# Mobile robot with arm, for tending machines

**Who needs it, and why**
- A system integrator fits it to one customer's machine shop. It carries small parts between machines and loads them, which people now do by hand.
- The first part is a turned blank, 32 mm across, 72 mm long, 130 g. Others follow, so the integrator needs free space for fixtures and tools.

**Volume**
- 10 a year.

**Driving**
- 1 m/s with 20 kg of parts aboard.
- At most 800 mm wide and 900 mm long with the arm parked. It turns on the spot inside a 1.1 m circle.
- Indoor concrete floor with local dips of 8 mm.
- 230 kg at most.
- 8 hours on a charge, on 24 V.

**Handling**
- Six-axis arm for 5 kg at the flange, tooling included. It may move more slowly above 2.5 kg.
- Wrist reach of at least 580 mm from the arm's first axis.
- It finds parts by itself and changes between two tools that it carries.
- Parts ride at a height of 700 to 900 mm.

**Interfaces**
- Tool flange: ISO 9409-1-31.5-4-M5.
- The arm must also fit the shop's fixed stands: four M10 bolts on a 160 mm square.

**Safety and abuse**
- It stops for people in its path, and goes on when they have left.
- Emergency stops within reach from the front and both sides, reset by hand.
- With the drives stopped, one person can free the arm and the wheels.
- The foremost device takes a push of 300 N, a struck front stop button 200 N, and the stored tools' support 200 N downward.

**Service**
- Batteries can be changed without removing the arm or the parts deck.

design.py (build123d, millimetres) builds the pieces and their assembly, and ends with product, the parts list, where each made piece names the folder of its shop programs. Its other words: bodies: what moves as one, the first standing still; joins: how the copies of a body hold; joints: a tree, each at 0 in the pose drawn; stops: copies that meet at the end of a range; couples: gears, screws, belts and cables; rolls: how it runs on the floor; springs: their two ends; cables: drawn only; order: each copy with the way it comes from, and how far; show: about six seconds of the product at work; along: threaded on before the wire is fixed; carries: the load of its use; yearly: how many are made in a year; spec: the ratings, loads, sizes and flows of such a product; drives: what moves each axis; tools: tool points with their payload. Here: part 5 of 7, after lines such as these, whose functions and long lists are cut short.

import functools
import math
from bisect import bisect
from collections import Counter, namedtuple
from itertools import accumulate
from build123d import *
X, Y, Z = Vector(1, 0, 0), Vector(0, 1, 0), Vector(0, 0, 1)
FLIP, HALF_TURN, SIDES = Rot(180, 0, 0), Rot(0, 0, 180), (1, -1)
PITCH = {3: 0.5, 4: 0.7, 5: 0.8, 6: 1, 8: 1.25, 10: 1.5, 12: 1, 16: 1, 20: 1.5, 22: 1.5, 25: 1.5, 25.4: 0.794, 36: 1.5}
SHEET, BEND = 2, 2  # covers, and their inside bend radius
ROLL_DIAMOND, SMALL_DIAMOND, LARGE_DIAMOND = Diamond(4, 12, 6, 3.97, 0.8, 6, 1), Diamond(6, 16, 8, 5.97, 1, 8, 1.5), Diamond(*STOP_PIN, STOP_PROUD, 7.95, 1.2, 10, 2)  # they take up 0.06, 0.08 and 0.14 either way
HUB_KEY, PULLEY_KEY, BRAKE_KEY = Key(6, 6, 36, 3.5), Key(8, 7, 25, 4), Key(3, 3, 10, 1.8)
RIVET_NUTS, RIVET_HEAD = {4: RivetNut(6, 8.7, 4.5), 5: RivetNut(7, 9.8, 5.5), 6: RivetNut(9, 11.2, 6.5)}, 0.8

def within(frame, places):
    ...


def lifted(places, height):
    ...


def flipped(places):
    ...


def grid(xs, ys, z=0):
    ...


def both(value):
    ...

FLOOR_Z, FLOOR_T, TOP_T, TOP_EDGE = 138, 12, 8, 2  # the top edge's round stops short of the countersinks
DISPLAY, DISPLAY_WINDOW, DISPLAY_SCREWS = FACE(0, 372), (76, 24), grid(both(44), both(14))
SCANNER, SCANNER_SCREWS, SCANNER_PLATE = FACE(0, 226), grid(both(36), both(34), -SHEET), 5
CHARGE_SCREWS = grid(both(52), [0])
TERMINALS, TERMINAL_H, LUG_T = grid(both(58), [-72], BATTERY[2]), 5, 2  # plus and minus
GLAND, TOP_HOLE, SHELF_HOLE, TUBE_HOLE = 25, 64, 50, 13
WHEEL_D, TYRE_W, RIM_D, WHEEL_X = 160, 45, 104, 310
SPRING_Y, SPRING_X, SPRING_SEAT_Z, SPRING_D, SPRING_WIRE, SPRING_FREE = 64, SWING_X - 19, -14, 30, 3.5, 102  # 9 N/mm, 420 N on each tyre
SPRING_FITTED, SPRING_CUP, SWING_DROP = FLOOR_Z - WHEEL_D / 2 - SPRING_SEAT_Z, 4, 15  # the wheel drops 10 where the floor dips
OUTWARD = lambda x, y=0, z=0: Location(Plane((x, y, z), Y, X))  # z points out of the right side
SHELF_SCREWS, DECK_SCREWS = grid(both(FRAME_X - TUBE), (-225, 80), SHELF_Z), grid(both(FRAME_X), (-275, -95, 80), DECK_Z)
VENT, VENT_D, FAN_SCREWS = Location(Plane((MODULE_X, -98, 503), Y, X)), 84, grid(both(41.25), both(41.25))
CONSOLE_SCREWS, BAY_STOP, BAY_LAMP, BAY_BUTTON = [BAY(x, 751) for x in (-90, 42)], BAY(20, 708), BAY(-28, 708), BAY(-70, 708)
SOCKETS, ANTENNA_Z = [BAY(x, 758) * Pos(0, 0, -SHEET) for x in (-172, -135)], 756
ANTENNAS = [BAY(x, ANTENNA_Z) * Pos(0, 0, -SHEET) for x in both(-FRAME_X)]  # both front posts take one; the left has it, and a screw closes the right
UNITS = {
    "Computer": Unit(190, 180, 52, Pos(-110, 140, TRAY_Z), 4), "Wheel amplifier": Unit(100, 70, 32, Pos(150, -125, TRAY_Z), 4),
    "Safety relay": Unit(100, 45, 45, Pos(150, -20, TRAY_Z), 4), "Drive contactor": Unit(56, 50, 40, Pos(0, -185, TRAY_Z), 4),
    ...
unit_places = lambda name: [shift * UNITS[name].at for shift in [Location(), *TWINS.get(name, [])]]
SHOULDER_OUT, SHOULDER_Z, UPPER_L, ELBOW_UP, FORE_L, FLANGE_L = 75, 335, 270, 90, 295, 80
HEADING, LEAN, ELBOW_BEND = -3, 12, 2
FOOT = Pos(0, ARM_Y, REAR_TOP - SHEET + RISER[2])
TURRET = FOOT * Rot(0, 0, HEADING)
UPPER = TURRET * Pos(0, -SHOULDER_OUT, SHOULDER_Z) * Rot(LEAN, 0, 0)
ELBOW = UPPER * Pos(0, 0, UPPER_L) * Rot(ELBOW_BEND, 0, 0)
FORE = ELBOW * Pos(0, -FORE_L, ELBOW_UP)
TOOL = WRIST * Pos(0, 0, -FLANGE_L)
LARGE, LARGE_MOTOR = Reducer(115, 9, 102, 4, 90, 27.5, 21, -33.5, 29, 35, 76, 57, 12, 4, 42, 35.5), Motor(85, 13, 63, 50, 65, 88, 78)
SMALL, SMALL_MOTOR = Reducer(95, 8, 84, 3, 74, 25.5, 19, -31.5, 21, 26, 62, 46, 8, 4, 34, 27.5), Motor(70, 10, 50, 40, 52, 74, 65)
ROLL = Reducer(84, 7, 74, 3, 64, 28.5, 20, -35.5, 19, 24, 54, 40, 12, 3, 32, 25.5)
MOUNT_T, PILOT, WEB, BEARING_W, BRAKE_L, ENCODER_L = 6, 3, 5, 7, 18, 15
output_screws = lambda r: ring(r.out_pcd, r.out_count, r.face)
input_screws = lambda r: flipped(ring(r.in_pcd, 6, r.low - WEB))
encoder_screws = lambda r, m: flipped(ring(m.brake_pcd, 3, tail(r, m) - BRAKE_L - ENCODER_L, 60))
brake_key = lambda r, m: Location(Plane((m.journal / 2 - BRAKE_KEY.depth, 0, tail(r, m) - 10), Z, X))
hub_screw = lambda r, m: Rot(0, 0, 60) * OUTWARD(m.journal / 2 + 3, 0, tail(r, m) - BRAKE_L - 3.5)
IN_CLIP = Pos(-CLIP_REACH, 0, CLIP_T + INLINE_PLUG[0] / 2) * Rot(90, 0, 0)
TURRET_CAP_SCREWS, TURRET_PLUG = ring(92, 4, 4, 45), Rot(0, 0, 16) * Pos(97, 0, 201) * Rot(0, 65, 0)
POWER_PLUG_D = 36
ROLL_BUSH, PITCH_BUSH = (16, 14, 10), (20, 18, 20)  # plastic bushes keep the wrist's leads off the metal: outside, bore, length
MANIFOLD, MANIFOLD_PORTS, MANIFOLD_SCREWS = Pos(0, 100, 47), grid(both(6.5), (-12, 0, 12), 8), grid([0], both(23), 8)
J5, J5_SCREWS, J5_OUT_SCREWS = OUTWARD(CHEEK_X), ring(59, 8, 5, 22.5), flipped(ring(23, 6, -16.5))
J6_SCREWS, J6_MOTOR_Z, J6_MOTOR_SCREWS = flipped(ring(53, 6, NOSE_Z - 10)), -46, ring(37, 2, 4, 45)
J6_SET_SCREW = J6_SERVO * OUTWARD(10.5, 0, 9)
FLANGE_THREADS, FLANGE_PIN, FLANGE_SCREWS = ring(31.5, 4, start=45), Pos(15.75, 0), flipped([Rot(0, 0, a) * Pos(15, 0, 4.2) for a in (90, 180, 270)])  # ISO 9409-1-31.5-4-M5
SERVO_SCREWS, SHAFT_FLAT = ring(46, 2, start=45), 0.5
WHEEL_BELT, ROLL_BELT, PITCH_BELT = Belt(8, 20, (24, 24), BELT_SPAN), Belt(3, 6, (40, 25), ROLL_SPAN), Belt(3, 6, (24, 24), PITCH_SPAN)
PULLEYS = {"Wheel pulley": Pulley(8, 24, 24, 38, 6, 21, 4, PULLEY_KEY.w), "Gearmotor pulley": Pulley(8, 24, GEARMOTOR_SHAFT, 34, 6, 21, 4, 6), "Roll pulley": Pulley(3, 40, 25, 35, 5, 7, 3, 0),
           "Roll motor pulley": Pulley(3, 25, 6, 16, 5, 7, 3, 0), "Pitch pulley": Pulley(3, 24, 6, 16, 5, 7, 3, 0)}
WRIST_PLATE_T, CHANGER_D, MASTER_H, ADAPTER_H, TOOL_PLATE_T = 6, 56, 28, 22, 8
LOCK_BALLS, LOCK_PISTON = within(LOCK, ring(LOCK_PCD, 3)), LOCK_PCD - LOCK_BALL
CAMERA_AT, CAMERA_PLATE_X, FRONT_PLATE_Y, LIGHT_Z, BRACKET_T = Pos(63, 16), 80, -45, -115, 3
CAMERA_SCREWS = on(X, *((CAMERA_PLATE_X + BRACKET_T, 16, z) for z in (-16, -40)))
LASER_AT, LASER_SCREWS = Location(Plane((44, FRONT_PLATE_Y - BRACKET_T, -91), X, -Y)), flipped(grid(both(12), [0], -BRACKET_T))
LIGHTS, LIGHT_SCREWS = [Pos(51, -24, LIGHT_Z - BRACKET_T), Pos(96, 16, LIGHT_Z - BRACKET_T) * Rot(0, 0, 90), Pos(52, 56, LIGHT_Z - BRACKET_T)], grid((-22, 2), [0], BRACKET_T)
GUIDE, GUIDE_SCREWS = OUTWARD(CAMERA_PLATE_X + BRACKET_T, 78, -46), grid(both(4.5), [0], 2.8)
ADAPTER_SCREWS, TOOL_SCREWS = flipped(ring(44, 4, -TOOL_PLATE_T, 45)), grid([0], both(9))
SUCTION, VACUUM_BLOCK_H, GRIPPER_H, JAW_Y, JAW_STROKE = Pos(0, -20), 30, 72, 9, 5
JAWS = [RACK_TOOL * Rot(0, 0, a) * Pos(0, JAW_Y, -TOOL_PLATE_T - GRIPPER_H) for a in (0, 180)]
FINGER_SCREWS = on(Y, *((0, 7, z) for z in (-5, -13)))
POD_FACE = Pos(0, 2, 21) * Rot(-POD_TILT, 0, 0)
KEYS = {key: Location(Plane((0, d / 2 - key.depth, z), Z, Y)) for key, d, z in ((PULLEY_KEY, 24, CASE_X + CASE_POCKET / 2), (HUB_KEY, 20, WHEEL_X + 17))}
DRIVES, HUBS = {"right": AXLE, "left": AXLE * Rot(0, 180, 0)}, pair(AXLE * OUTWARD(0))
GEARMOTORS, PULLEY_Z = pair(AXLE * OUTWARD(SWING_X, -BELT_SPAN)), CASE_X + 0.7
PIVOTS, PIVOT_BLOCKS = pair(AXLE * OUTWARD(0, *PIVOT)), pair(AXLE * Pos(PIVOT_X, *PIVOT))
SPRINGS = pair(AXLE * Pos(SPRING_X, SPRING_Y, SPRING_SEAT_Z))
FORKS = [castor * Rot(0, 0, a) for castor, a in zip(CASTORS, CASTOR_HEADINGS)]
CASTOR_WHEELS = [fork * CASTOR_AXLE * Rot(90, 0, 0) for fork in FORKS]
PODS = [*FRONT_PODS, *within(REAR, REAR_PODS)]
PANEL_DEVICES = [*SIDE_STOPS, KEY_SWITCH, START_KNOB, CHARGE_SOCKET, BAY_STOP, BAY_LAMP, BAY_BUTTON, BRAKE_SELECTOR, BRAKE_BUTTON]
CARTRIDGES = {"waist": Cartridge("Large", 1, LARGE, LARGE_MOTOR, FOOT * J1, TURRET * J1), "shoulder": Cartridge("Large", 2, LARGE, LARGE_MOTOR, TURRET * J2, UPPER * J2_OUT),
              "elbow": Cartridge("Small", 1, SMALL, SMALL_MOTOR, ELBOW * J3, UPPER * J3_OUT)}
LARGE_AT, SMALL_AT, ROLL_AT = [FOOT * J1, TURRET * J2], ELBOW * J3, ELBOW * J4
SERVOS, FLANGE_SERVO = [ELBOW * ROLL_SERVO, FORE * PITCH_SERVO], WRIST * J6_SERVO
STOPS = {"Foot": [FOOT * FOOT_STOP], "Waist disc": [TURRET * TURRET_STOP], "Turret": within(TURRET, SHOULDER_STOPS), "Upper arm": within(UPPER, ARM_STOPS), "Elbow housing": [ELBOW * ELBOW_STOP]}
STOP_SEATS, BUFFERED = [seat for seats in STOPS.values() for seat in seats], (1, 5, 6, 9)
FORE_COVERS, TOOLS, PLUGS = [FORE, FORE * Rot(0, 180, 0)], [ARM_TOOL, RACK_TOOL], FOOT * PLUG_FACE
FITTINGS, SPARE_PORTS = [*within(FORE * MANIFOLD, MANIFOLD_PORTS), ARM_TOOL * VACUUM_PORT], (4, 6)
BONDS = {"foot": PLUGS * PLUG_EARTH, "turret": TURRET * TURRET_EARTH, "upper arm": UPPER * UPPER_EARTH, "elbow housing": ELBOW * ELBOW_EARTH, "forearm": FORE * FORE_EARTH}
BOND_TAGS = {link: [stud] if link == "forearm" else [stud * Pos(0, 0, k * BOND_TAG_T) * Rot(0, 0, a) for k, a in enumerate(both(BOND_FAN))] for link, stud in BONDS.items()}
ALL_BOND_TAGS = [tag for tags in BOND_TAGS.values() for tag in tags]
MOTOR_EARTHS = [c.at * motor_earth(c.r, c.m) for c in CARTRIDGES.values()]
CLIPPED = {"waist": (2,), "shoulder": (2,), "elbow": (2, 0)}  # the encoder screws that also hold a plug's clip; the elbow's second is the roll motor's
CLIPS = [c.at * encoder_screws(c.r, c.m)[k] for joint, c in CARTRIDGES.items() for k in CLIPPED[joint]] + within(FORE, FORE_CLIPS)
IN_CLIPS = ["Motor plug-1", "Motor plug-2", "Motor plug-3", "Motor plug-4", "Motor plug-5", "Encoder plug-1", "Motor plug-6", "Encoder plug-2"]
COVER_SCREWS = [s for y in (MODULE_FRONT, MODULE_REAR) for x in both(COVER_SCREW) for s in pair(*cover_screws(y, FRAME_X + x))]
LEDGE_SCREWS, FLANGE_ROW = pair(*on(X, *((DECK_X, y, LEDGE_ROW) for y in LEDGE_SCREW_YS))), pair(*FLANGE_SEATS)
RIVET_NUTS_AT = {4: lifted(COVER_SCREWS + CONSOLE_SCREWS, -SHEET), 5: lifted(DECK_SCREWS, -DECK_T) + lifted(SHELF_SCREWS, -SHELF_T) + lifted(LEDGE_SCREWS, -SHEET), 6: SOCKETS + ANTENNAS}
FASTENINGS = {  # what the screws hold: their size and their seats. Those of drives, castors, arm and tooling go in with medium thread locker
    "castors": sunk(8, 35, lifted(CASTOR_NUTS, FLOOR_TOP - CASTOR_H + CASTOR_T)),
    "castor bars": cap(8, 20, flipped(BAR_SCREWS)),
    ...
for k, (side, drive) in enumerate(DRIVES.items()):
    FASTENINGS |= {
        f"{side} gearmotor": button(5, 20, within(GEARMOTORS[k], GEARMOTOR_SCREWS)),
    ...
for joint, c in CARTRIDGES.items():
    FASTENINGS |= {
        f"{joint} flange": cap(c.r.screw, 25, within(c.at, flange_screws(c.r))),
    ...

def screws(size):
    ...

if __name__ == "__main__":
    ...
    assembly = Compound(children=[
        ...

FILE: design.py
        *screws("ISO4762 M3x12"),  # Cap screw M3x12
        *screws("ISO4762 M3x16"),  # Cap screw M3x16
        *screws("ISO4762 M3x20"),  # Cap screw M3x20
        *screws("ISO4762 M3x25"),  # Cap screw M3x25
        *screws("ISO4762 M4x5"),  # Cap screw M4x5
        *screws("ISO4762 M4x6"),  # Cap screw M4x6
        *screws("ISO4762 M4x10"),  # Cap screw M4x10
        *screws("ISO4762 M4x16"),  # Cap screw M4x16
        *screws("ISO4762 M4x25"),  # Cap screw M4x25
        *screws("ISO4762 M5x12"),  # Cap screw M5x12
        *screws("ISO4762 M5x16"),  # Cap screw M5x16
        *screws("ISO4762 M5x25"),  # Cap screw M5x25
        *screws("ISO4762 M5x30"),  # Cap screw M5x30
        *screws("ISO4762 M6x10"),  # Cap screw M6x10
        *screws("ISO4762 M6x16"),  # Cap screw M6x16
        *screws("ISO4762 M6x55"),  # Cap screw M6x55
        *screws("ISO4762 M8x16"),  # Cap screw M8x16
        *screws("ISO4762 M8x20"),  # Cap screw M8x20
        *screws("ISO4762 M8x120"),  # Cap screw M8x120
        *screws("ISO4762 M10x20"),  # Cap screw M10x20
        *screws("ISO4762 M10x35"),  # Cap screw M10x35
        *screws("ISO4762 M10x40"),  # Cap screw M10x40
        *screws("ISO7380 M3x6"),  # Button screw M3x6
        *screws("ISO7380 M3x8"),  # Button screw M3x8
        *screws("ISO7380 M4x10"),  # Button screw M4x10
        *screws("ISO7380 M4x12"),  # Button screw M4x12
        *screws("ISO7380 M5x10"),  # Button screw M5x10
        *screws("ISO7380 M5x12"),  # Button screw M5x12
        *screws("ISO7380 M5x16"),  # Button screw M5x16
        *screws("ISO7380 M5x20"),  # Button screw M5x20
        *screws("ISO7380 M6x10"),  # Button screw M6x10
        *screws("ISO10642 M3x10"),  # Countersunk screw M3x10
        *screws("ISO10642 M4x16"),  # Countersunk screw M4x16
        *screws("ISO10642 M5x16"),  # Countersunk screw M5x16
        *screws("ISO10642 M6x16"),  # Countersunk screw M6x16
        *screws("ISO10642 M6x25"),  # Countersunk screw M6x25
        *screws("ISO10642 M6x30"),  # Countersunk screw M6x30
        *screws("ISO10642 M8x35"),  # Countersunk screw M8x35
        *screws("ISO4026 M3x3"),  # Set screw M3x3
        *screws("ISO4026 M3x5"),  # Set screw M3x5
        *screws("ISO4026 M3x8"),  # Set screw M3x8
        *screws("ISO4026 M4x6"),  # Set screw M4x6
        *screws("TAPPING 3.5x13"),  # Tapping screw 3.5x13
    ])


# The product

def xyz(point):
    return [round(v, 4) + 0.0 for v in (point.position if isinstance(point, Location) else point)]


def way(place, sense=1):
    return [round(sense * v, 6) + 0.0 for v in Plane(place).z_dir]


def copies(name, count, first=1):
    return [f"{name}-{k}" for k in range(first, first + count)]


def one(k, *names):
    return [f"{name}-{k}" for name in names]


def screw_name(size):
    kind, thread = size.split()
    return {"ISO4762": "Cap", "ISO7380": "Button", "ISO10642": "Countersunk", "ISO4026": "Set", "TAPPING": "Tapping"}[kind] + f" screw {thread}"


SCREW_COPIES, used = {}, Counter()
for what, (size, seats) in FASTENINGS.items():
    SCREW_COPIES[what] = copies(screw_name(size), len(seats), used[size] + 1)
    used[size] += len(seats)


def holding(*whats):
    return [copy for what in whats for copy in SCREW_COPIES[what]]


def threads(places, d, depth, male=False):
    return [{"male": male, "d": d, "pitch": PITCH[d], "from": xyz(p), "to": xyz(p * Pos(0, 0, -depth))} for p in places]


def made(material, finish, *names, **more):
    return {name: {"folder": name.lower().replace(" ", "_"), "material": material, "finish": finish, **more} for name in names}


def bought(what, material, finish, grams, tapped=()):
    return {"bought": what, "material": material, "finish": finish, "grams": grams, **({"threads": list(tapped)} if tapped else {})}


def bearing(name, size, grams):
    return {f"{name} {part} ring": {"bought": size} if size.startswith("BEARING") else bought(size, "bearing steel", "bright steel", grams * share) for part, share in (("outer", 0.6), ("inner", 0.4))}


def reducer(size, r, what, grams):
    return {f"{size} reducer housing": bought(what, "alloy steel", "grey steel", grams[0]),
            f"{size} reducer output": bought(what, "bearing steel", "bright steel", grams[1], threads(output_screws(r), r.out_screw, 2 * r.out_screw)),
            f"{size} wave generator": bought(what, "alloy steel", "bright steel", grams[2], threads(lifted(input_screws(r), -WEB), 3, 5.5)),
            f"{size} seal": bought(f"V-ring seal {r.body}, NBR", "rubber NBR", "black rubber", 6), **made("PA12", "white plastic", f"{size} cable liner")}


def joint_motor(size, r, m, torque, grams):
    motor, brake = f"frameless servo motor {m.stator} x {m.stack}, bore {m.journal}, {torque} N m, wound for 6500 rpm at 230 V", f"spring-applied hollow brake {2 * torque:g} N m, 24 V 8 W, held open at half voltage, bore {m.journal}"
    encoder = f"multi-turn absolute ring encoder, 17 bit and 16 bit of turns, 5 V, serial bus, backup input 3.6 V 50 uA, bore {m.journal}"
    return {f"{size} stator": bought(motor, "laminated silicon steel", "copper", grams[0]), f"{size} rotor": bought(motor, "steel ring with neodymium magnets", "nickel", grams[1]),
            f"{size} brake": bought(brake, "steel", "blackened steel", grams[2], threads(lifted(encoder_screws(r, m), -ENCODER_L), 3, 8)),
            f"{size} brake disc": bought(brake, "steel", "bright steel", grams[3], threads([hub_screw(r, m)], 3, 3)),
            f"{size} encoder head": bought(encoder + ", read head", "FR4", "green", 20), f"{size} encoder ring": bought(encoder + ", scale", "stainless steel", "bright steel", 25),
            **bearing(f"{size} rotor bearing", f"thin section bearing {m.journal} x {m.bearing} x {BEARING_W}, radial, clearance C3", m.journal),
            **made(PLATE, "aluminium", f"{size} motor housing"), **made("steel C45", "blackened steel", f"{size} rotor shaft")}


def servo(name, what, grams, tapped=()):
    return {f"{name} stator": bought(what, "steel", "black paint", grams[0], tapped), f"{name} rotor": bought(what, "steel", "bright steel", grams[1]),
            f"{name} brake": bought(what, "steel", "blackened steel", grams[2]), f"{name} encoder": bought(what, "PBT", "red plastic", grams[3])}


def device(what, finish, grams):
    return bought(what + ", 22 mm", "PA6", finish, grams, threads([Pos(0, 0, -SHEET)], 22, 12, male=True))


PLATE, SHEET_METAL, SECTION = "aluminium 6061-T6", "aluminium 5052-H32", "aluminium 6063-T6"
CREAM, PALE, GREY, DARK, BLACK = "#efecdc paint", "#c9cac4 paint", "#8b8a84 paint", "#4a4744 paint", "black plastic"
CASTOR, GEARMOTOR = "apparatus castor 100 mm, polyurethane tread, four-hole plate, 150 kg", "servo gearmotor 24 V 400 W, planetary gearbox 20 to 1, square flange, shaft 20 in taper roller bearings for 3200 N radial, with encoder, and brake with latching hand release"
CHANGER, FAN = "tool changer 5 kg, ball lock shut by a spring and opened by air, two locating pins, three air passages, and its tool-side adapters", "fan 92 mm, 24 V 2 W, with filter mat and finger guard"
PITCH_UNIT, FLANGE_UNIT = "strain wave reducer, flat unit 14, 80 to 1, 11 N m average, 23 peak", "strain wave reducer, unit 11, 50 to 1, 5.5 N m average, 8.3 peak"
ISOLATOR_UNIT = "battery isolator 24 V 200 A"
STOP, SENSOR, GRIPPER = "emergency stop button, 36 mm head, twist release", "laser distance sensor 24 V 2 W", "parallel gripper with its air cylinder, 10 mm a jaw, 45 N at 4 bar"
pieces = {
    **made(PLATE, "aluminium", "Floor plate", threads=threads(grid(both(SPRING_X), [SPRING_Y], FLOOR_T), 8, FLOOR_T)),
    **made(PLATE, "aluminium", "Top plate", "Panel rail", "Castor bar", "Battery post", "Tray post", "Battery bar", "Scanner plate", "Right swing plate", "Left swing plate", "Belt case", "Pulley cap", "Pivot block", "Spring seat",
           "Arm plate", "Riser", "Deck", "Parts pallet", "Plain pallet", "Pallet clamp", "Tool rack", "Plug plate", "Waist disc", "Roll hub", "Roll tube", "Roll plate", "Pitch plate", "Wrist plate",
           "Camera plate", "Sensor plate", "Light hanger", "Light frame", "Tool plate", "Vacuum block", "Finger"),
    **made(PLATE, "grey paint", "Wheel hub", "Hub cap"),
    **made(SECTION, GREY, "Corner post"), **made(SHEET_METAL, GREY, "Side panel", "Front panel", "Rear panel"),
    **made(SHEET_METAL, "aluminium", "Battery frame", "Electronics tray", "Shelf", "Console"),
    **made(SHEET_METAL, PALE, "Ledge cover", "Right side cover", "Left side cover", "Front cover", "Rear cover", "Rear top"),
    **made(SECTION, DARK, "Frame foot", "Front post", "Middle post", "Rear post", "Deck rail", "Arm rail", "Shelf rail", "Front beam", "Middle beam"),
    **made("steel C45", "blackened steel", "Wheel shaft", "Pivot pin", "Trunnion", "Tool flange", "Flange pilot"),
    **made("spring steel", "zinc steel", "Wheel spring"), **made("FR4", "green", "Relay board"),
    **made("aluminium A356", CREAM, "Foot", "Turret", "Upper arm", "Elbow housing", "Forearm", "Wrist"),
    **made("PA12", CREAM, "Turret cap", "Shoulder cover", "Elbow cover", "Elbow cap", "Elbow rear cover", "Forearm cover"),
    **made("PA12", "grey plastic", "Elbow badge", "Hose guide"), **made("PA12", "grey plastic", "Turret badge", folder="elbow_badge"), **made("PA12", BLACK, "Sonar pod"), **made("PA12", "white plastic", "Roll guard"),
    **{screw_name(size): {"bought": size} for size in used},
    "Nut M8": {"bought": "ISO4032 M8"}, "Peg": {"bought": "ISO2338 10x30"}, "Dowel 6x10": {"bought": "ISO2338 6x10"}, "Dowel 6x16": {"bought": "ISO2338 6x16"}, "Dowel 5x16": {"bought": "ISO2338 5x16"},
    "Dowel 4x12": {"bought": "ISO2338 4x12"}, **{name: bought("hardened dowel pin 8 m6 x 30, steel, ISO 8734", "steel", "bright steel", 12) for name in ("Stop pin", "Riser pin")},
    **{f"Diamond pin {p.d}x{p.length}": bought(f"hardened diamond locating pin, shank {p.d} m6 x {p.length - p.head - p.collar_t:g}, collar {p.collar} x {p.collar_t}, head {p.across} x {p.head}, lands {p.land}", "steel", "bright steel", grams) for p, grams in ((ROLL_DIAMOND, 1), (SMALL_DIAMOND, 3), (LARGE_DIAMOND, 10))},
    "Stop buffer": bought("polyurethane spring sleeve 14 x 8 x 10, 90 Shore A", "polyurethane", "black rubber", 1.3), "Tie mount": bought("screw-on cable tie mount M4 with its tie", "PA6", "white plastic", 1.5),
    "Workpiece": bought("turned rotor blank 32 x 72", "aluminium", "bright steel", 130) | {"prop": True},
    **{name: bought(f"parallel key DIN6885 A {k.w} x {k.h} x {k.length}, steel C45", "steel C45", "bright steel", round(k.w * k.h * k.length / 135, 1)) for name, k in (("Key", HUB_KEY), ("Pulley key", PULLEY_KEY), ("Brake key", BRAKE_KEY))},
    "Pivot washer": bought("hardened washer DIN 6340 M10, 28 x 4", "steel", "blackened steel", 16), "Rebound washer": bought("large washer ISO7093 M8, 24 x 2", "steel", "zinc steel", 6),
    "Board spacer": bought("round spacer M3 x 10", "PA6", "white plastic", 0.3), "Grommet": bought("rubber grommet 32 for a 38 hole", "rubber EPDM", "black rubber", 4),
    **{f"{what} grommet": bought(f"rubber grommet {hole - 6} for a {hole} hole", "rubber EPDM", "black rubber", round(hole / 8)) for what, hole in (("Top", TOP_HOLE), ("Tray", TOP_HOLE), ("Shelf", SHELF_HOLE), ("Tube", TUBE_HOLE))},
    "Cable gland": bought("cable gland M25 x 1.5, cable 9 to 17 mm, nylon, IP68", "PA6", "grey plastic", 20, threads([Location()], GLAND, 9, male=True)),
    **{f"Rivet nut M{d}": bought(f"blind rivet nut M{d}, countersunk head, sheet 1.5-3.5, steel", "steel", "zinc steel", round(d * d / 15, 1), threads([Pos(0, 0, n.thread - n.length)], d, n.thread)) | {"set": True} for d, n in RIVET_NUTS.items()},
    "Clinch nut": {"bought": "CLINCH M3"}, "Earth tag": bought("crimp ring terminal M4, bare, 4-6 mm2", "copper, tinned", "tin", 1.5),
    "Bond tag": bought("crimp ring terminal M4, bare, 0.5-1.5 mm2", "copper, tinned", "tin", 0.6),
    "Motor earth tag": bought("crimp ring terminal M3, bare, 0.5-1.5 mm2", "copper, tinned", "tin", 0.5), "Plug clip": bought("screw-on P-clip 8 mm, M3", "PA6", "white plastic", 0.3),
    "Motor plug": bought("keyed in-line plug pair 8 x 26, 6 poles 250 V 5 A, earth mates first", "PBT", "orange plastic", 4), "Encoder plug": bought("keyed in-line plug pair 8 x 26, 6 poles 30 V 1 A, screened", "PBT", "grey plastic", 4),
    "Battery pad": bought("self-adhesive foam strip 10 x 6", "foam EPDM", "black rubber", 4.5),
    **{f"{joint} cable bush": bought(f"plain plastic bush {bore} x {outside} x {length}", "POM", "white plastic", round(length / 12, 1)) for joint, (outside, bore, length) in (("Roll", ROLL_BUSH), ("Pitch", PITCH_BUSH))},
    "Pivot bush": bought("flanged plain bush 20 x 23 x 21.5", "sintered bronze", "bronze", 20),
    "Thumb screw": bought("knurled thumb screw M5 x 10", "steel", "blackened steel", 12, threads([Location()], 5, 10, male=True)),
    "Castor plate": bought(CASTOR, "steel", "zinc steel", 295), "Castor fork": bought(CASTOR, "steel", "zinc steel", 304), "Castor wheel": bought(CASTOR, "polyurethane", "#2f6a58 plastic", 198),
    "Tyre": bought("press-on tyre 160 x 45 x 104, polyurethane on a steel band", "polyurethane", "#d2a25e plastic", 750),
    "Gearmotor": bought(GEARMOTOR, "steel", "black paint", 3200), "Gearmotor shaft": bought(GEARMOTOR, "steel", "bright steel", 85),
    **bearing("Wheel bearing", "BEARING 6004", 70), **bearing("Roll bearing", "thin section bearing 25 x 37 x 7, radial, clearance C3", 22), **bearing("Pitch bearing", "thin section bearing 30 x 42 x 7, radial", 26),
    **bearing("Liner bearing", "thin section bearing 17 x 23 x 4, radial", 4),
    **{name: bought(f"timing pulley HTD {p.pitch}M, {p.teeth} teeth, bore {p.bore}", *(("steel", "blackened steel", 460) if p.key else ("aluminium", "aluminium", p.teeth)), threads([OUTWARD(p.hub / 2, 0, p.hub_l / 2)], p.screw, (p.hub - p.bore) / 2)) for name, p in PULLEYS.items()},
    **{name: bought(f"timing belt HTD {b.pitch}M, {b.width} wide, {round(2 * b.span / b.pitch + sum(b.teeth) / 2)} teeth{cords}", "rubber CR", "black rubber", 2 * b.width)
       for name, b, cords in (("Wheel belt", WHEEL_BELT, ", high-torque grade with aramid cords, 1900 N working pull"), ("Roll belt", ROLL_BELT, ""), ("Pitch belt", PITCH_BELT, ""))},
    "Battery": bought("sealed deep-cycle lead battery 12 V 45 Ah at the ten-hour rate", "lead in ABS", "dark grey plastic", 13800, threads(lifted(TERMINALS, TERMINAL_H), 6, 10)),
    "Battery lug": bought("crimp cable lug M6, 16 mm2, with insulating boot", "copper, tinned", BLACK, 6), "String fuse": bought("battery terminal fuse 50 A 32 V, M6, with cover and crimp barrel", "PA6", "red plastic", 25),
    "Battery connector": bought("two-pole battery connector 175 A, socket on a junction block for four strings, with its plug", "PC", "grey plastic", 350),
    "Laser scanner": bought("safety laser scanner 24 V 8 W, 270 degrees", "aluminium", BLACK, 1200, threads(flipped(lifted(SCANNER_SCREWS, SHEET)), 5, 12)),
    "Sonar transducer": bought("ultrasonic sensor 12 V 0.3 W", "aluminium", "aluminium", 12),
    "Display": bought("LCD panel module 98 x 38, two lines, 5 V 1 W, green backlight", "glass", "#6fe020 plastic", 70, threads(lifted(DISPLAY_SCREWS, -SHEET), 3, 8)),
    "Side stop button": device("emergency stop button, 31 mm head, twist release", "#d8232a plastic", 30), "Key switch": device("key switch with its key", "chrome", 45),
    "Start knob": device("selector switch", BLACK, 20), "Charge socket": device("charging socket 24 V 30 A with cap", BLACK, 40),
    "Isolator": device(ISOLATOR_UNIT, "red plastic", 50), "Isolator body": bought(ISOLATOR_UNIT + ", 22 mm", "PA6", BLACK, 150, threads([Pos(0, 0, -SHEET)], 22, 13)),
    "Stop collar": device(STOP, "#e8cc1a plastic", 25), "Stop mushroom": bought(STOP + ", 22 mm", "PA6", "#9c1c1c plastic", 12),
    "Power lamp": device("signal lamp 24 V 0.5 W", "white plastic", 15), "Reset button": device("push button", "#24583a plastic", 15),
    "Brake selector": device("selector switch, off and six positions, 24 V 2 A", BLACK, 20), "Brake release button": device("push button, hold to run, 24 V 2 A", "yellow plastic", 15),
    "Contact block": bought("terminal holder with ring nut for 22 mm panel devices", "PA6", BLACK, 25, threads([Pos(0, 0, -SHEET)], 22, 13)),
    "Charge contacts": bought("docking contacts 24 V 30 A", "PA6", BLACK, 160, threads(flipped(CHARGE_SCREWS), 5, 12)),
    "Computer": bought("embedded computer, 2 GHz dual core, 24 V 60 W, with IEEE 1394 port (12 V) and digital outputs", "aluminium", "dark grey paint", 2000),
    "Wheel amplifier": bought("servo amplifier 24 V, 25 A, 50 A peak, with precharge, two-channel safe torque off and brake output", "aluminium", "blue paint", 350),
    "Safety relay": bought("two-channel safety relay 24 V 3 W, six force-guided contacts, feedback loop, manual reset", "PA6", "yellow plastic", 300),
    "Scanner relay": bought("two-channel safety relay 24 V 3 W for a scanner's outputs, two instant and four force-guided contacts delayed by 1.2 s, automatic restart", "PA6", "yellow plastic", 300),
    "Drive contactor": bought("DC contactor 24 V 200 A with mirror contact, coil with economiser and varistor, 12 W to pull in, 3 W held", "PA6", BLACK, 400), "Main fuse": bought("bolt-down fuse 150 A 32 V in its upright holder", "PA6", BLACK, 120),
    "Fuse block": bought("upright fuse block 32 V with fuses of 100, 80, 25, 15 and 5 A, and minus bar", "PA6", BLACK, 160), "Charge relay": bought("charge relay 24 V 40 A with 40 A fuse and blocking diode", "PA6", BLACK, 180),
    "DC converter": bought("DC converter 24 V to stabilised 24 V and 12 V, 200 W, fused", "aluminium", "aluminium", 500),
    "Inverter": bought("sine inverter 24 V to 230 V, 2000 W, neutral bonded to earth, with fuse, fan, soft start and remote on/off input", "aluminium", "blue paint", 5500),
    "Air tank": bought("air tank 2 l, 10 bar, with relief valve, pressure switch and drain cock", "steel", "grey paint", 2200),
    "Compressor": bought("piston compressor 24 V 150 W, 8 bar", "aluminium", "dark grey paint", 3500), "Compressor relay": bought("power relay 24 V 40 A, coil 2 W, with flange", "PA6", BLACK, 90),
    "Arm amplifier": bought("six-axis servo amplifier 230 V 1500 W, with a PWM brake output (24 V to open, 12 V to hold) and a 24 V release input for each axis, two-channel safe torque off, encoder bus and fan", "steel", "dark grey paint", 13000),
    "Arm controller": bought("motion controller 24 V 40 W, with locked limits of speed and acceleration for each axis", "aluminium", "#77736a paint", 2500),
    "Arm power unit": bought("power distribution unit 230 V 10 A with breaker, 30 mA residual-current device type B, two safety contactors with mirror contacts and coil economisers (3 W held), and 24 V output", "steel", "dark grey paint", 2500),
    "Terminal row": bought("terminal blocks 24 V 10 A and light relay on a 35 mm rail", "PA6", "#c9bd98 plastic", 250),
    "Regulator": bought("air regulator with gauge, 4 bar", "aluminium", BLACK, 300), "Valve block": bought("solenoid shut-off and vent valves 24 V 2 W", "aluminium", "dark grey paint", 300),
    "Fan": bought(FAN, "PBT", BLACK, 110, threads(lifted(FAN_SCREWS, -SHEET), 4, 12)), "Fan guard": bought(FAN, "PBT", BLACK, 10),
    "Service socket": bought("panel socket for network or USB, stud M6", "PBT", "white plastic", 15, threads([Location()], 6, 12, male=True)),
    "Antenna": bought("wireless antenna 2.4 GHz, stud M6", "TPE", BLACK, 40, threads([Location()], 6, 12, male=True)),
    "Motor connector": bought("keyed circular connector M36, 41 poles 230 V 7.5 A, screened, socket with plug", "zinc", BLACK, 200, threads([Pos(0, 0, -2)], POWER_PLUG_D, 12, male=True)),
    "Signal connector": bought("keyed circular connector M16, 19 poles 24 V 2 A, socket with plug", "PA6", "#c8b82a plastic", 40, threads([Pos(0, 0, -2)], 16, 12, male=True)),

    "Motor connector nut": bought("ring nut M36 x 1.5", "brass", "nickel", 12, threads([Pos(0, 0, 4)], POWER_PLUG_D, 4)), "Signal connector nut": bought("ring nut M16 x 1", "brass", "nickel", 5, threads([Pos(0, 0, 4)], 16, 4)),
    "Backup battery": bought("encoder backup battery 3.6 V 2.4 Ah in its holder, protected, with keyed plug", "PP", BLACK, 30),
    "Push-in fitting": bought("push-in fitting M5, tube 4", "brass", "#b0583c paint", 4, threads([Location()], 5, 4, male=True)),
    "Bulkhead union": bought("push-in bulkhead union M12 x 1, tube 4", "brass", "nickel", 14, threads([Pos(0, 0, -2)], 12, 11, male=True)),
    "Bulkhead nut": bought("thin nut M12 x 1", "brass", "nickel", 2, threads([Pos(0, 0, 4)], 12, 4)), "Blanking plug": bought("blanking plug for push-in fittings, tube 4", "PBT", "red plastic", 0.4),
    **reducer("Large", LARGE, "strain wave reducer, hollow unit 25, 100 to 1, 108 N m average, 67 at 2000 rpm, 157 peak", (1480, 420, 148)), **joint_motor("Large", LARGE, LARGE_MOTOR, 1.4, (332, 120, 380, 70)),
    **reducer("Small", SMALL, "strain wave reducer, hollow unit 20, 100 to 1, 49 N m average, 40 at 2000 rpm, 82 peak", (980, 276, 88)), **joint_motor("Small", SMALL, SMALL_MOTOR, 0.75, (185, 65, 260, 50)),
    **reducer("Roll", ROLL, "strain wave reducer, hollow unit 17, 50 to 1, 26 N m average, 16 at 2000 rpm, 34 peak", (670, 200, 80)),
    **servo("Servo", "AC servo motor 200 V 80 W, 0.25 N m, with 24 V brake held open at half voltage, multi-turn absolute bus encoder with 3.6 V backup input, and two flying leads", (350, 100, 170, 40), threads(SERVO_SCREWS, 3, 9)),
    **servo("Flange servo", "AC servo motor 200 V 50 W, 0.16 N m, with 24 V brake held open at half voltage, multi-turn absolute bus encoder with 3.6 V backup input, and two flying leads", (230, 80, 120, 35)),
    "Pitch reducer housing": bought(PITCH_UNIT, "alloy steel", "grey steel", 185), "Pitch wave generator": bought(PITCH_UNIT, "alloy steel", "bright steel", 13),
    "Pitch reducer output": bought(PITCH_UNIT, "bearing steel", "bright steel", 125, threads(lifted(J5_OUT_SCREWS, -3.5), 3, 6.5)),
    "Flange reducer housing": bought(FLANGE_UNIT, "alloy steel", "blackened steel", 260, threads(lifted(J6_MOTOR_SCREWS, J6_MOTOR_Z - 4), 3, 8)), "Flange wave generator": bought(FLANGE_UNIT, "alloy steel", "bright steel", 30, threads([J6_SET_SCREW], 3, 7.5)),
    "Flange reducer output": bought(FLANGE_UNIT, "bearing steel", "bright steel", 85, threads(lifted(FLANGE_SCREWS, FLANGE_L - 3.8), 4, 7)),
    "Valve manifold": bought("three double solenoid valves 24 V 1 W on a manifold, with vacuum ejector and signal socket", "aluminium", "aluminium", 65, threads(MANIFOLD_PORTS, 5, 6)),
    "Camera": bought("CCD camera 1360 x 1024, C-mount, IEEE 1394, 12 V 3 W, with lens drive", "aluminium", BLACK, 110, threads(within(CAMERA_AT.inverse(), lifted(CAMERA_SCREWS, -BRACKET_T)), 3, 6) + threads([Pos(0, 0, -56) * FLIP], 25.4, 5)),
    "Lens": bought("lens with motor iris and focus, C-mount", "aluminium", BLACK, 190, threads([Pos(0, 0, -56) * FLIP], 25.4, 4, male=True)),
    "Distance sensor": bought(SENSOR, "ABS", BLACK, 65, threads(lifted(LASER_SCREWS, -BRACKET_T), 3, 8)), "Distance sensor face": bought(SENSOR, "PC", "#e2c414 plastic", 1),
    "Bar light": bought("LED bar light 24 V 3 W", "aluminium", BLACK, 55, threads(lifted(LIGHT_SCREWS, -BRACKET_T), 3, 10)),
    "Changer master": bought(CHANGER, "aluminium", "dark grey paint", 190), "Changer piston": bought(CHANGER, "steel", "bright steel", 7), "Changer ball": bought(CHANGER, "steel", "bright steel", 0.5),
    "Changer adapter": bought(CHANGER, "aluminium", BLACK, 110, threads(lifted(ADAPTER_SCREWS, -TOOL_PLATE_T), 4, 11)),
    "Suction stem": bought("suction cup holder, M10", "brass", "dark grey paint", 60, threads([Pos(0, 0, 10)], 10, 10, male=True)), "Suction cup": bought("bellows suction cup 17, NBR", "rubber NBR", "black rubber", 2),
    "Gripper": bought(GRIPPER, "aluminium", BLACK, 190, threads(lifted(TOOL_SCREWS, -TOOL_PLATE_T), 4, 11)), "Gripper jaw": bought(GRIPPER, "steel", "bright steel", 10, threads(lifted(FINGER_SCREWS, -4), 3, 6))}


def clip_parts(numbers):
    return [copy for k in numbers for copy in (f"Plug clip-{k}", IN_CLIPS[k - 1])]


def bond_tags(link):
    return [f"Bond tag-{ALL_BOND_TAGS.index(tag) + 1}" for tag in BOND_TAGS[link]]


def earth_parts(link):
    """The tags of that link's earth bonds, and their screw."""
    return bond_tags(link) + holding(f"{link} earth")


def cartridge_parts(joint, turning):
    """The copies of a joint's cartridge that turn with its rotor, or that stand with its housing."""
    c = CARTRIDGES[joint]
    parts, screwed = ((("wave generator", "rotor shaft", "rotor", "rotor bearing inner ring", "brake disc", "encoder ring"), ("input", "brake hub")) if turning else
                      (("reducer housing", "seal", "motor housing", "stator", "rotor bearing outer ring", "brake", "encoder head"), ("flange", "brake", "motor earth", "encoder")))
    number = list(CARTRIDGES).index(joint) + 1
    small = one(number, "Brake key") if turning else one(number, "Motor earth tag") + clip_parts(range(number, number + len(CLIPPED[joint])))
    return one(c.copy, *(f"{c.size} {part}" for part in parts)) + small + holding(*(f"{joint} {what}" for what in screwed))


def output_parts(joint):
    c = CARTRIDGES[joint]
    return one(c.copy, f"{c.size} reducer output", f"{c.size} cable liner") + holding(f"{joint} output")


def stop_parts(link):
    """The stop pins of that piece, and the buffers on them."""
    numbers = [STOP_SEATS.index(seat) + 1 for seat in STOPS[link]]
    return [f"Stop pin-{k}" for k in numbers] + [f"Stop buffer-{n}" for n, k in enumerate(BUFFERED, 1) if k in numbers]


def hinge(name, on_body, moves, place, **more):
    return {"name": name, "type": "hinge", "on": on_body, "moves": moves, "at": xyz(place), "axis": way(place), **more}


SERVO_CASE = ("Servo stator", "Servo brake", "Servo encoder")
bodies = {
    "frame": [],
    "turret": one(1, "Turret", "Waist disc", "Turret cap", "Turret badge") + stop_parts("Waist disc") + stop_parts("Turret") + output_parts("waist") + cartridge_parts("shoulder", False) + earth_parts("turret") + holding("turret", "turret cap"),
    "upper arm": one(1, "Upper arm", "Shoulder cover", "Elbow cover") + stop_parts("Upper arm") + output_parts("shoulder") + output_parts("elbow") + earth_parts("upper arm") + holding("upper arm covers", "upper arm plugs"),
    "elbow housing": one(1, "Elbow housing", "Elbow cap", "Elbow badge", "Tie mount", "Elbow rear cover", "Roll reducer housing", "Roll seal", "Roll guard", "Roll plate", "Roll cable bush", "Roll bearing outer ring", "Roll belt", *SERVO_CASE)
    + one(1, "Dowel 4x12", "Diamond pin 4x12") + stop_parts("Elbow housing") + cartridge_parts("elbow", False) + earth_parts("elbow housing") + holding("elbow cap", "tie mount", "roll flange", "roll plate", "roll servo", "elbow rear cover"),
    "roll input": one(1, "Roll wave generator", "Roll hub", "Roll tube", "Roll bearing inner ring", "Liner bearing outer ring", "Roll pulley") + holding("roll input", "roll tube", "roll pulley"),
    "roll motor": one(1, "Servo rotor", "Roll motor pulley") + holding("roll motor pulley"),
    "forearm": one(1, "Forearm", "Roll reducer output", "Roll cable liner", "Liner bearing inner ring", "Valve manifold", "Pitch plate", "Pitch reducer housing", "Pitch belt", "Trunnion", "Pitch cable bush", "Pitch bearing inner ring") + one(2, *SERVO_CASE)
    + copies("Forearm cover", 2) + copies("Push-in fitting", 6) + copies("Blanking plug", 2) + clip_parts(range(5, 9)) + earth_parts("forearm")
    + holding("roll output", "pitch flange", "trunnion", "pitch stop", "pitch servo", "pitch plate", "forearm clips", "forearm covers", "manifold"),
    "pitch input": one(1, "Pitch wave generator", "Pitch pulley") + holding("pitch pulley"),
    "pitch motor": one(2, "Servo rotor", "Pitch pulley") + holding("pitch motor pulley"),
    "wrist": one(1, "Wrist", "Pitch bearing outer ring", "Pitch reducer output", "Flange servo stator", "Flange servo brake", "Flange servo encoder", "Flange reducer housing") + holding("pitch output", "flange servo", "flange reducer"),
    "flange motor": one(1, "Flange servo rotor", "Flange wave generator") + holding("flange input"),
    "tool": one(1, "Flange reducer output", "Tool flange", "Dowel 5x16", "Flange pilot", "Wrist plate", "Camera plate", "Camera", "Lens", "Sensor plate", "Distance sensor", "Distance sensor face", "Light hanger", "Light frame", "Hose guide",
                "Changer master", "Changer piston", "Changer adapter", "Tool plate", "Vacuum block", "Suction stem", "Suction cup") + copies("Changer ball", 3) + copies("Bar light", 3) + ["Push-in fitting-7"]
    + holding("tool flange", "changer", "brackets", "camera", "laser sensor", "hanger", "light frame", "lights", "hose guide", "vacuum block", "vacuum adapter"),
    **{f"{joint} rotor": cartridge_parts(joint, True) for joint in CARTRIDGES}}
joints = [  # waist, shoulder, elbow and pitch have stops behind these limits, and are mastered against them; roll and flange are mastered by their marks
    hinge("waist", "frame", "turret", FOOT, range=[-80 - HEADING, 260 - HEADING]),  # 170 either way
    hinge("shoulder", "turret", "upper arm", UPPER * OUTWARD(0), range=[-100 - LEAN, 135 - LEAN]),  # -190 to 45
    hinge("elbow", "upper arm", "elbow housing", ELBOW * OUTWARD(0), range=[-209 - ELBOW_BEND, 76 - ELBOW_BEND]),  # -29 to 256
    hinge("forearm roll", "elbow housing", "forearm", ROLL_AT, range=[-190, 190]),
    hinge("pitch", "forearm", "wrist", FORE * OUTWARD(0), range=[-210 + LEAN + ELBOW_BEND, 30 + LEAN + ELBOW_BEND]),  # 120 either way
    hinge("flange", "wrist", "tool", TOOL, range=[-360, 360]),
    *(hinge(f"{joint} rotor", body, f"{joint} rotor", c.at) for (joint, c), body in zip(CARTRIDGES.items(), ("frame", "turret", "elbow housing"))),
    hinge("roll input", "elbow housing", "roll input", ROLL_AT), hinge("roll motor", "elbow housing", "roll motor", SERVOS[0] * FLIP),
    hinge("pitch input", "forearm", "pitch input", FORE * J5), hinge("pitch motor", "forearm", "pitch motor", SERVOS[1]), hinge("flange motor", "wrist", "flange motor", TOOL)]
couples = [
    *({"follows": f"{joint} rotor", "drive": joint, "ratio": ratio, "between": one(c.copy, f"{c.size} wave generator", f"{c.size} reducer output"), "unit": True} for (joint, c), ratio in zip(CARTRIDGES.items(), (-100, -100, 100))),
    *({"follows": follows, "drive": joint, "ratio": ratio, "between": one(1, f"{unit} wave generator", f"{unit} reducer output"), "unit": True}
      for follows, joint, unit, ratio in (("roll input", "forearm roll", "Roll", -50), ("pitch input", "pitch", "Pitch", -80), ("flange motor", "flange", "Flange", -50))),
    {"follows": "roll motor", "drive": "roll input", "between": ["Roll motor pulley-1", "Roll pulley-1"], "belt": "Roll belt-1"},
    {"follows": "pitch motor", "drive": "pitch input", "between": ["Pitch pulley-2", "Pitch pulley-1"], "belt": "Pitch belt-1"}]
# The drives' ratings are the arm's own, on a fixed base. The platform stands on three castors and two sprung wheels, so here the controller keeps to PACE, and moves the arm only while the wheels are braked:
# with all six axes at these limits and 2.5 kg at the flange, the lightest castor keeps 100 N, and a tyre is asked for 70 N of the 184 N that it grips. Above 2.5 kg it takes half the speeds and accelerations
drives = [
    *({"joint": joint, "by": one(c.copy, f"{c.size} stator", f"{c.size} rotor"), "rated": rated, "peak": peak, "speed": speed, "brake": True}
      for (joint, c), (rated, peak, speed) in zip(CARTRIDGES.items(), ((91, 157, 328), (91, 157, 300), (48, 82, 375)))),
    {"joint": "forearm roll", "by": one(1, "Servo stator", "Servo rotor"), "rated": 13, "peak": 34, "speed": 375, "brake": True},
    {"joint": "pitch", "by": one(2, "Servo stator", "Servo rotor"), "rated": 11, "peak": 23, "speed": 375, "brake": True},
    {"joint": "flange", "by": one(1, "Flange servo stator", "Flange servo rotor"), "rated": 5, "peak": 8, "speed": 600, "brake": True}]
RISER_DOWELS, FOOT_DOWELS = ["Riser pin-1", "Diamond pin 8x30-1"], ["Dowel 6x16-5", "Diamond pin 6x16-1"]
FRAME_WELDS = [*((f"Frame foot-{3 * k + n + 1}", f"{post} post-{k + 1}") for k in (0, 1) for n, post in enumerate(("Front", "Middle", "Rear"))),
               *((f"{rail} rail-{k}", f"{post} post-{k}") for k in (1, 2) for rail, posts in (("Deck", ("Front", "Middle")), ("Arm", ("Middle", "Rear")), ("Shelf", ("Front", "Middle"))) for post in posts),
               *((f"{post} beam-1", f"{post} post-{k}") for k in (1, 2) for post in ("Front", "Middle"))]
sided = lambda name, place: f"{name}-{1 + (place.position.X < 0)}"
TUBES = {4: [sided("Front post" if s.position.Y < 0 else "Rear post", s) for s in COVER_SCREWS] + ["Front beam-1"] * len(CONSOLE_SCREWS),
         5: [sided(f"{rail} rail", s) for rail, seats in (("Deck", DECK_SCREWS), ("Shelf", SHELF_SCREWS), ("Deck", LEDGE_SCREWS)) for s in seats],
         6: ["Front beam-1"] * len(SOCKETS) + [sided("Front post", s) for s in ANTENNAS]}
RIVETED = {f"Rivet nut M{d}-{k}": seat for d in TUBES for k, seat in enumerate(zip(TUBES[d], RIVET_NUTS_AT[d]), 1)}
joins = [
    *([a, b, "weld"] for a, b in FRAME_WELDS), *([*one(k, "Sonar transducer", "Sonar pod"), "glue"] for k in range(1, len(PODS) + 1)),
    *([peg, "Parts pallet-1", "press"] for peg in copies("Peg", 4)), *([piece, "Parts pallet-1", "rests"] for piece in copies("Workpiece", 4)),
    *([pin, "Tool rack-1", "press"] for pin in copies("Dowel 6x16", 4)), *([pin, "Riser-1", "press"] for pin in FOOT_DOWELS),
    *([pin, "Deck-1", "press"] for pin in copies("Dowel 6x10", 4)),
    *([pin, "Arm plate-1", "press"] for pin in RISER_DOWELS), *([pin, "Elbow housing-1", "press"] for pin in one(1, "Dowel 4x12", "Diamond pin 4x12")),
    *([f"Stop pin-{STOP_SEATS.index(seat) + 1}", f"{link}-1", "press"] for link, seats in STOPS.items() for seat in seats), *([f"Stop buffer-{n}", f"Stop pin-{k}", "press"] for n, k in enumerate(BUFFERED, 1)),
    *([plug, f"Plug clip-{k}", "clamp"] for k, plug in enumerate(IN_CLIPS, 1)), ["Turret badge-1", "Turret-1", "glue"], ["Roll guard-1", "Roll reducer housing-1", "glue"],
    ["Tool plate-2", "Tool rack-1", "rests"], ["Elbow badge-1", "Elbow housing-1", "glue"], ["Roll cable liner-1", "Forearm-1", "glue"],
    ["Roll seal-1", "Roll reducer housing-1", "press"], ["Suction cup-1", "Suction stem-1", "press"],  # the V-rings and the cup are stretched over their seats
    *([f"Blanking plug-{n}", f"Push-in fitting-{k}", "press"] for n, k in enumerate(SPARE_PORTS, 1)),  # the fitting's collet grips it
    *([pad, f"Battery bar-{1 + k // 2}", "glue"] for k, pad in enumerate(copies("Battery pad", 4))), *([nut, sided("Ledge cover", seat), "press"] for nut, seat in zip(copies("Clinch nut", len(FLANGE_ROW)), FLANGE_ROW)),
    *([nut, tube_name, "stake"] for nut, (tube_name, _) in RIVETED.items()),  # pulled up from the front with a rivet tool
    ["Roll bearing outer ring-1", "Roll plate-1", "press"], ["Roll bearing inner ring-1", "Roll tube-1", "glue"], ["Liner bearing outer ring-1", "Roll tube-1", "glue"],
    ["Roll cable bush-1", "Roll plate-1", "press"], ["Pitch cable bush-1", "Trunnion-1", "press"],
    ["Pitch bearing outer ring-1", "Wrist-1", "press"], ["Flange pilot-1", "Wrist plate-1", "press"], ["Dowel 5x16-1", "Wrist plate-1", "press"]]
for c, link in zip(CARTRIDGES.values(), ("Waist disc-1", "Upper arm-1", "Upper arm-1")):
    joins += [[*one(c.copy, f"{c.size} {a}", f"{c.size} {b}"), how] for a, b, how in (
        ("stator", "motor housing", "glue"), ("rotor", "rotor shaft", "glue"), ("encoder ring", "rotor shaft", "glue"), ("rotor bearing inner ring", "rotor shaft", "glue"),
        ("rotor bearing outer ring", "motor housing", "press"), ("seal", "reducer housing", "press"))] + [[f"{c.size} cable liner-{c.copy}", link, "glue"]]
stops, springs, case_dowels = [], [], lambda k: [f"Dowel 6x16-{5 + k}", f"Diamond pin 6x16-{1 + k}"]
for k, side in enumerate(DRIVES, 1):
    swing, wheel, motor, plate = f"{side} swing", f"{side} wheel", f"{side} gearmotor", f"{side.title()} swing plate-1"
    outer, inner, bushes = (copies(name, 2, 2 * k - 1) for name in ("Wheel bearing outer ring", "Wheel bearing inner ring", "Pivot bush"))
    bodies |= {swing: [plate, *outer, *case_dowels(k), f"Pivot washer-{k + 2}"] + one(k, "Belt case", "Pulley cap", "Gearmotor", "Wheel belt", "Pivot pin", "Pivot washer", "Spring seat")
               + holding(*(f"{side} {what}" for what in ("gearmotor", "belt case", "spring seat", "pulley cap", "pivot pin", "pivot"))),
               wheel: inner + one(k, "Wheel shaft", "Key", "Pulley key", "Wheel pulley", "Wheel hub", "Hub cap", "Tyre") + holding(f"{side} wheel pulley", f"{side} hub cap", f"{side} shaft end"),
               motor: one(k, "Gearmotor shaft", "Gearmotor pulley") + holding(f"{side} gearmotor pulley")}
    joints += [hinge(swing, "frame", swing, OUTWARD(*PIVOT_BLOCKS[k - 1].position), range=[0, 2.5]),  # where the floor dips it also drops 3.3 degrees, to the rebound washer
               hinge(wheel, swing, wheel, OUTWARD(*(HUBS[k - 1] * Pos(0, 0, WHEEL_X)).position)), hinge(motor, swing, motor, OUTWARD(*GEARMOTORS[k - 1].position))]
    stops += [{"joint": swing, "at": 2.5, "between": [plate, "Floor plate-1"]}]
    springs += [{"copy": f"Wheel spring-{k}", "from": [swing, xyz(SPRINGS[k - 1])], "to": ["frame", xyz(SPRINGS[k - 1] * Pos(0, 0, SPRING_FITTED))]}]
    couples += [{"follows": motor, "drive": wheel, "between": one(k, "Gearmotor pulley", "Wheel pulley"), "belt": f"Wheel belt-{k}"}]
    drives += [{"joint": wheel, "by": one(k, "Gearmotor", "Gearmotor shaft"), "rated": 24, "peak": 48, "speed": 720, "brake": True}]  # the amplifiers ramp at 0.6 m/s2, which takes 7 N m
    joins += [[outer[0], plate, "glue"], *([a, b, "press"] for a, b in (*((race, f"Wheel shaft-{k}") for race in inner), *((bush, f"Pivot block-{k}") for bush in bushes),
                                                                        *((pin, f"Belt case-{k}") for pin in case_dowels(k)), one(k, "Tyre", "Wheel hub")))]
for k, (fork, wheel) in enumerate(zip(FORKS, CASTOR_WHEELS), 1):
    bodies |= {f"castor fork {k}": one(k, "Castor fork"), f"castor wheel {k}": one(k, "Castor wheel")}
    joints += [hinge(f"castor swivel {k}", "frame", f"castor fork {k}", fork), hinge(f"castor wheel {k}", f"castor fork {k}", f"castor wheel {k}", wheel)]
for k, (jaw, place) in enumerate(zip(("rear", "front"), JAWS), 1):
    bodies[f"{jaw} jaw"] = one(k, "Gripper jaw", "Finger") + holding(f"{jaw} finger")
    joints += [{"name": f"{jaw} jaw", "type": "slide", "on": "frame", "moves": f"{jaw} jaw", "at": xyz(place), "axis": xyz(Plane(place).y_dir), "range": [-JAW_STROKE, JAW_STROKE]}]
    stops += [{"joint": f"{jaw} jaw", "at": end, "between": [f"Gripper jaw-{k}", "Gripper-1"]} for end in both(JAW_STROKE)]
    drives += [{"joint": f"{jaw} jaw", "by": ["Gripper-1", f"Gripper jaw-{k}"], "rated": 45, "peak": 45, "speed": 50}]


# Order of assembly

def put(names, source=None, travel=400, then=None):
    """source: a direction, or a place from whose +z the copies come; then: the way that they go on, clear of the rest."""
    step = {"put": [names] if isinstance(names, str) else names}
    if source is None:
        return step
    source = Plane(source).z_dir if isinstance(source, Location) else source
    return step | ({"path": [xyz(source * travel), xyz(then * 500)]} if then else {"from": way(Location(Plane((0, 0, 0), z_dir=source))), "travel": travel})


def screw_in(*whats, beyond=20, then=None):
    steps = []
    for what in whats:
        (size, seats), by_way = FASTENINGS[what], {}
        for copy, seat in zip(SCREW_COPIES[what], seats):
            by_way.setdefault((tuple(way(seat)), then and tuple(then(seat))), []).append(copy)
        steps += [put(names, Vector(source), int(size.split("x")[1]) + beyond, aside and Vector(aside)) for (source, aside), names in by_way.items()]
    return steps


def fit(places):
    """Steps for copies that each come along their seat's axis."""
    by_way = {}
    for copy, place in places.items():
        by_way.setdefault(tuple(way(place)), []).append(copy)
    return [put(names, Vector(source), 30) for source, names in by_way.items()]


def belt_on(name):
    return {"put": [name], "in_place": "wound"}  # an endless belt, laid round both pulleys while they are loose; all three then slide onto the shafts together, and the motor is slid to tension it


def group(name, source, *steps, **route):
    return [{"group": name, "steps": list(steps)}, put(f"@{name}", source, **route)]


def rings(name, k=1):
    return one(k, f"{name} outer ring", f"{name} inner ring")


def earth_steps(link):
    return [*(put(tag, BONDS[link], 30) for tag in bond_tags(link)), *screw_in(f"{link} earth")]


def clip_steps(numbers):
    return [step for k in numbers for step in group(f"clip {k}", CLIPS[k - 1], put(f"Plug clip-{k}"), put(IN_CLIPS[k - 1], CLIPS[k - 1] * IN_CLIP, 30), travel=30)]


def panel_device(names, place):
    return [put(names, place), put(f"Contact block-{PANEL_DEVICES.index(place) + 1}", place * FLIP)]


def pod_steps(first, last):
    return [step for k in range(first, last + 1) for step in (put(f"Sonar pod-{k}", PODS[k - 1]), put(f"Sonar transducer-{k}", PODS[k - 1] * POD_FACE))]


def units_on(level):
    return [copy for name, u in UNITS.items() if u.at.position.Z == level for copy in copies(name, len(unit_places(name)))]


def drive_steps(k, side):
    out, into, name = HUBS[k - 1], HUBS[k - 1] * FLIP, lambda piece: f"{piece}-{k}"
    return group(
        f"{side} drive", -Z, put(f"{side.title()} swing plate-1"), put(name("Pivot pin"), into), put(f"Pivot washer-{k + 2}", out),
        put(one(k, "Gearmotor", "Gearmotor shaft"), into), put(name("Spring seat"), into), *screw_in(f"{side} pivot pin", f"{side} gearmotor", f"{side} spring seat"),
        *group(f"{side} shaft", out, put(name("Wheel shaft")), put(name("Pulley key"), out * KEYS[PULLEY_KEY]), put(name("Wheel pulley"), out), *screw_in(f"{side} wheel pulley"),
               put(rings("Wheel bearing", 2 * k - 1), into), put(rings("Wheel bearing", 2 * k), out), put(name("Gearmotor pulley"), out), belt_on(name("Wheel belt"))),
        *screw_in(f"{side} gearmotor pulley"),
        *group(f"{side} case", out, put(name("Belt case")), put(case_dowels(k), into)), put(name("Pulley cap"), out), *screw_in(f"{side} belt case", f"{side} pulley cap"),
        *group(f"{side} block", into, put(name("Pivot block")), put(f"Pivot bush-{2 * k - 1}", out), put(f"Pivot bush-{2 * k}", into)), put(name("Pivot washer"), into), *screw_in(f"{side} pivot"))


def wheel_steps(k, side):
    out = HUBS[k - 1]
    return [put(f"Key-{k}", out * KEYS[HUB_KEY], 8, Plane(out).z_dir), *group(f"{side} tyre", out, put(f"Wheel hub-{k}"), put(f"Tyre-{k}", out)), put(f"Hub cap-{k}", out), *screw_in(f"{side} hub cap", f"{side} shaft end")]


def cartridge_steps(joint):
    c = CARTRIDGES[joint]
    number, back, parts = list(CARTRIDGES).index(joint) + 1, c.at * FLIP, lambda *names: one(c.copy, *(f"{c.size} {name}" for name in names))
    return [*group(f"{joint} cartridge", c.at, put(parts("reducer housing", "reducer output", "wave generator")),
                   *group(f"{joint} shaft", back, put(parts("rotor shaft")), put(parts("rotor"), back)), *screw_in(f"{joint} input"),
                   *group(f"{joint} housing", back, put(parts("motor housing")), put(rings(f"{c.size} rotor bearing", c.copy), c.at), put(parts("stator"), c.at)),
                   put(f"Motor earth tag-{number}", MOTOR_EARTHS[number - 1]), *screw_in(f"{joint} motor earth"),
                   put(f"Brake key-{number}", c.at * brake_key(c.r, c.m)), put(parts("brake", "brake disc"), back), *screw_in(f"{joint} brake", f"{joint} brake hub"),
                   put(parts("encoder ring"), back), put(parts("encoder head"), back), *clip_steps(range(number, number + len(CLIPPED[joint]))), *screw_in(f"{joint} encoder")),
            *screw_in(f"{joint} flange"), put(parts("seal"), c.at)]


def stop_steps(link):
    return [put(copy, STOPS[link][0], 40) for copy in stop_parts(link)]


def tool_steps(k, holder, what):
    return [put(f"Tool plate-{k}"), put(holder, -Z), *screw_in(what), put(f"Changer adapter-{k}", Z)]


REARWARD, ELBOW_SIDE, FORE_SIDE = SERVOS[0], ELBOW * OUTWARD(0), FORE * OUTWARD(0)
elbow_steps = [
    put("Elbow housing-1"), put(one(1, "Elbow badge", "Tie mount"), ELBOW), *screw_in("tie mount"), *earth_steps("elbow housing"), put(one(1, "Dowel 4x12", "Diamond pin 4x12"), REARWARD), *stop_steps("Elbow housing"), *cartridge_steps("elbow"),
    *group("roll unit", ROLL_AT, put(one(1, "Roll reducer housing", "Roll reducer output", "Roll wave generator")), put("Roll hub-1", REARWARD), *screw_in("roll input"), put("Roll tube-1", REARWARD), *screw_in("roll tube"),
           put(rings("Liner bearing"), REARWARD), put("Roll guard-1", REARWARD)),
    *screw_in("roll flange"), put("Roll seal-1", ROLL_AT),
    *group("roll drive", REARWARD, put("Roll plate-1"), put([*rings("Roll bearing"), "Roll cable bush-1"], REARWARD), put(one(1, "Servo rotor", *SERVO_CASE), ROLL_AT), *screw_in("roll servo")), *screw_in("roll plate"),
    *group("roll belt", REARWARD, put("Roll pulley-1"), put("Roll motor pulley-1", REARWARD), belt_on("Roll belt-1")), *screw_in("roll pulley", "roll motor pulley")]
arm_steps = [
    put("Foot-1"), *stop_steps("Foot"), *cartridge_steps("waist"),
    *group("disc", Z, put("Waist disc-1"), *stop_steps("Waist disc")), *screw_in("waist output"), put("Large cable liner-1", Z),
    *group("turret", Z, put("Turret-1"), put("Turret badge-1", TURRET * TURRET_PLUG), *stop_steps("Turret"), *earth_steps("turret"), *cartridge_steps("shoulder")), *screw_in("turret"),
    *group("plugs", PLUGS, put("Plug plate-1"), put(one(1, "Motor connector", "Signal connector", "Bulkhead union"), PLUGS),
           put(one(1, "Motor connector nut", "Signal connector nut", "Bulkhead nut", "Backup battery"), PLUGS * FLIP), *screw_in("backup battery"), *earth_steps("foot")),
    *group("upper arm", LARGE_AT[1], put("Upper arm-1"), *stop_steps("Upper arm"), *earth_steps("upper arm")), *screw_in("plug plate", "shoulder output"), put("Large cable liner-2", LARGE_AT[1]),
    *group("elbow", ELBOW_SIDE * FLIP, *elbow_steps), *screw_in("elbow output"), put("Small cable liner-1", ELBOW_SIDE),
    put("Forearm-1", ROLL_AT), *screw_in("roll output"), put("Roll cable liner-1", ROLL_AT),
    *group("wrist", ROLL_AT, put("Wrist-1"), put(rings("Pitch bearing"), FORE_SIDE * FLIP)), put(one(1, "Pitch reducer housing", "Pitch reducer output", "Pitch wave generator"), FORE_SIDE), *screw_in("pitch flange", "pitch output"),
    *group("trunnion", FORE_SIDE * FLIP, put("Trunnion-1"), put("Pitch cable bush-1", FORE_SIDE * FLIP)), *screw_in("trunnion", "pitch stop"),
    *group("pitch drive", FORE_SIDE, put("Pitch plate-1"), put(one(2, "Servo rotor", *SERVO_CASE), FORE_SIDE * FLIP), *screw_in("pitch servo")), *screw_in("pitch plate"),
    *group("pitch belt", FORE_SIDE, put("Pitch pulley-1"), put("Pitch pulley-2", FORE_SIDE), belt_on("Pitch belt-1")), *screw_in("pitch pulley", "pitch motor pulley"),
    # the flange servo's two leads go ahead of it, up the wrist's bore and out through the trunnion, to their plugs on the left cheek
    *group("flange drive", -Z, put(one(1, "Flange reducer housing", "Flange reducer output")),
           *group("flange servo", Z, put(one(1, *(f"Flange servo {part}" for part in ("stator", "rotor", "brake", "encoder")))), put("Flange wave generator-1", -Z), *screw_in("flange input")), *screw_in("flange servo")),
    *screw_in("flange reducer"), put("Tool flange-1", -Z), *screw_in("tool flange"),
    *clip_steps(range(5, 9)), *screw_in("forearm clips"), *earth_steps("forearm"),
    put("Valve manifold-1", FORE), *screw_in("manifold"), put(copies("Push-in fitting", 6), FORE), put(copies("Blanking plug", 2), FORE),
    put(one(1, "Shoulder cover", "Elbow cover", "Forearm cover"), FORE_SIDE), put(["Turret cap-1", "Elbow cap-1", "Forearm cover-2"], FORE_SIDE * FLIP), put("Elbow rear cover-1", REARWARD),
    *screw_in("turret cap", "upper arm covers", "upper arm plugs", "elbow cap", "elbow rear cover", "forearm covers")]
TOOL_SIDE, TOOL_FRONT = TOOL * GUIDE, TOOL * LASER_AT
vision_steps = [
    put("Wrist plate-1"), put(one(1, "Dowel 5x16", "Flange pilot"), Z), put("Camera plate-1", TOOL_SIDE),
    *group("sensor", TOOL_FRONT, put("Sensor plate-1"), put(one(1, "Distance sensor", "Distance sensor face"), TOOL_FRONT), *screw_in("laser sensor")), *screw_in("brackets"),
    put("Camera-1", -Z), *screw_in("camera"), put("Lens-1", -Z), put("Hose guide-1", TOOL_SIDE), *screw_in("hose guide"),
    put(one(1, "Changer master", "Changer piston") + copies("Changer ball", 3), -Z), *group("lights", -Z, put("Light frame-1"), put("Light hanger-1", Z), *screw_in("light frame"), put(copies("Bar light", 3), -Z), *screw_in("lights")), *screw_in("hanger")]
UNLOCKED = {"Changer piston-1": xyz(Z * 6), **{ball: xyz(Plane(TOOL * place).x_dir * -1.5) for ball, place in zip(copies("Changer ball", 3), LOCK_BALLS)}}
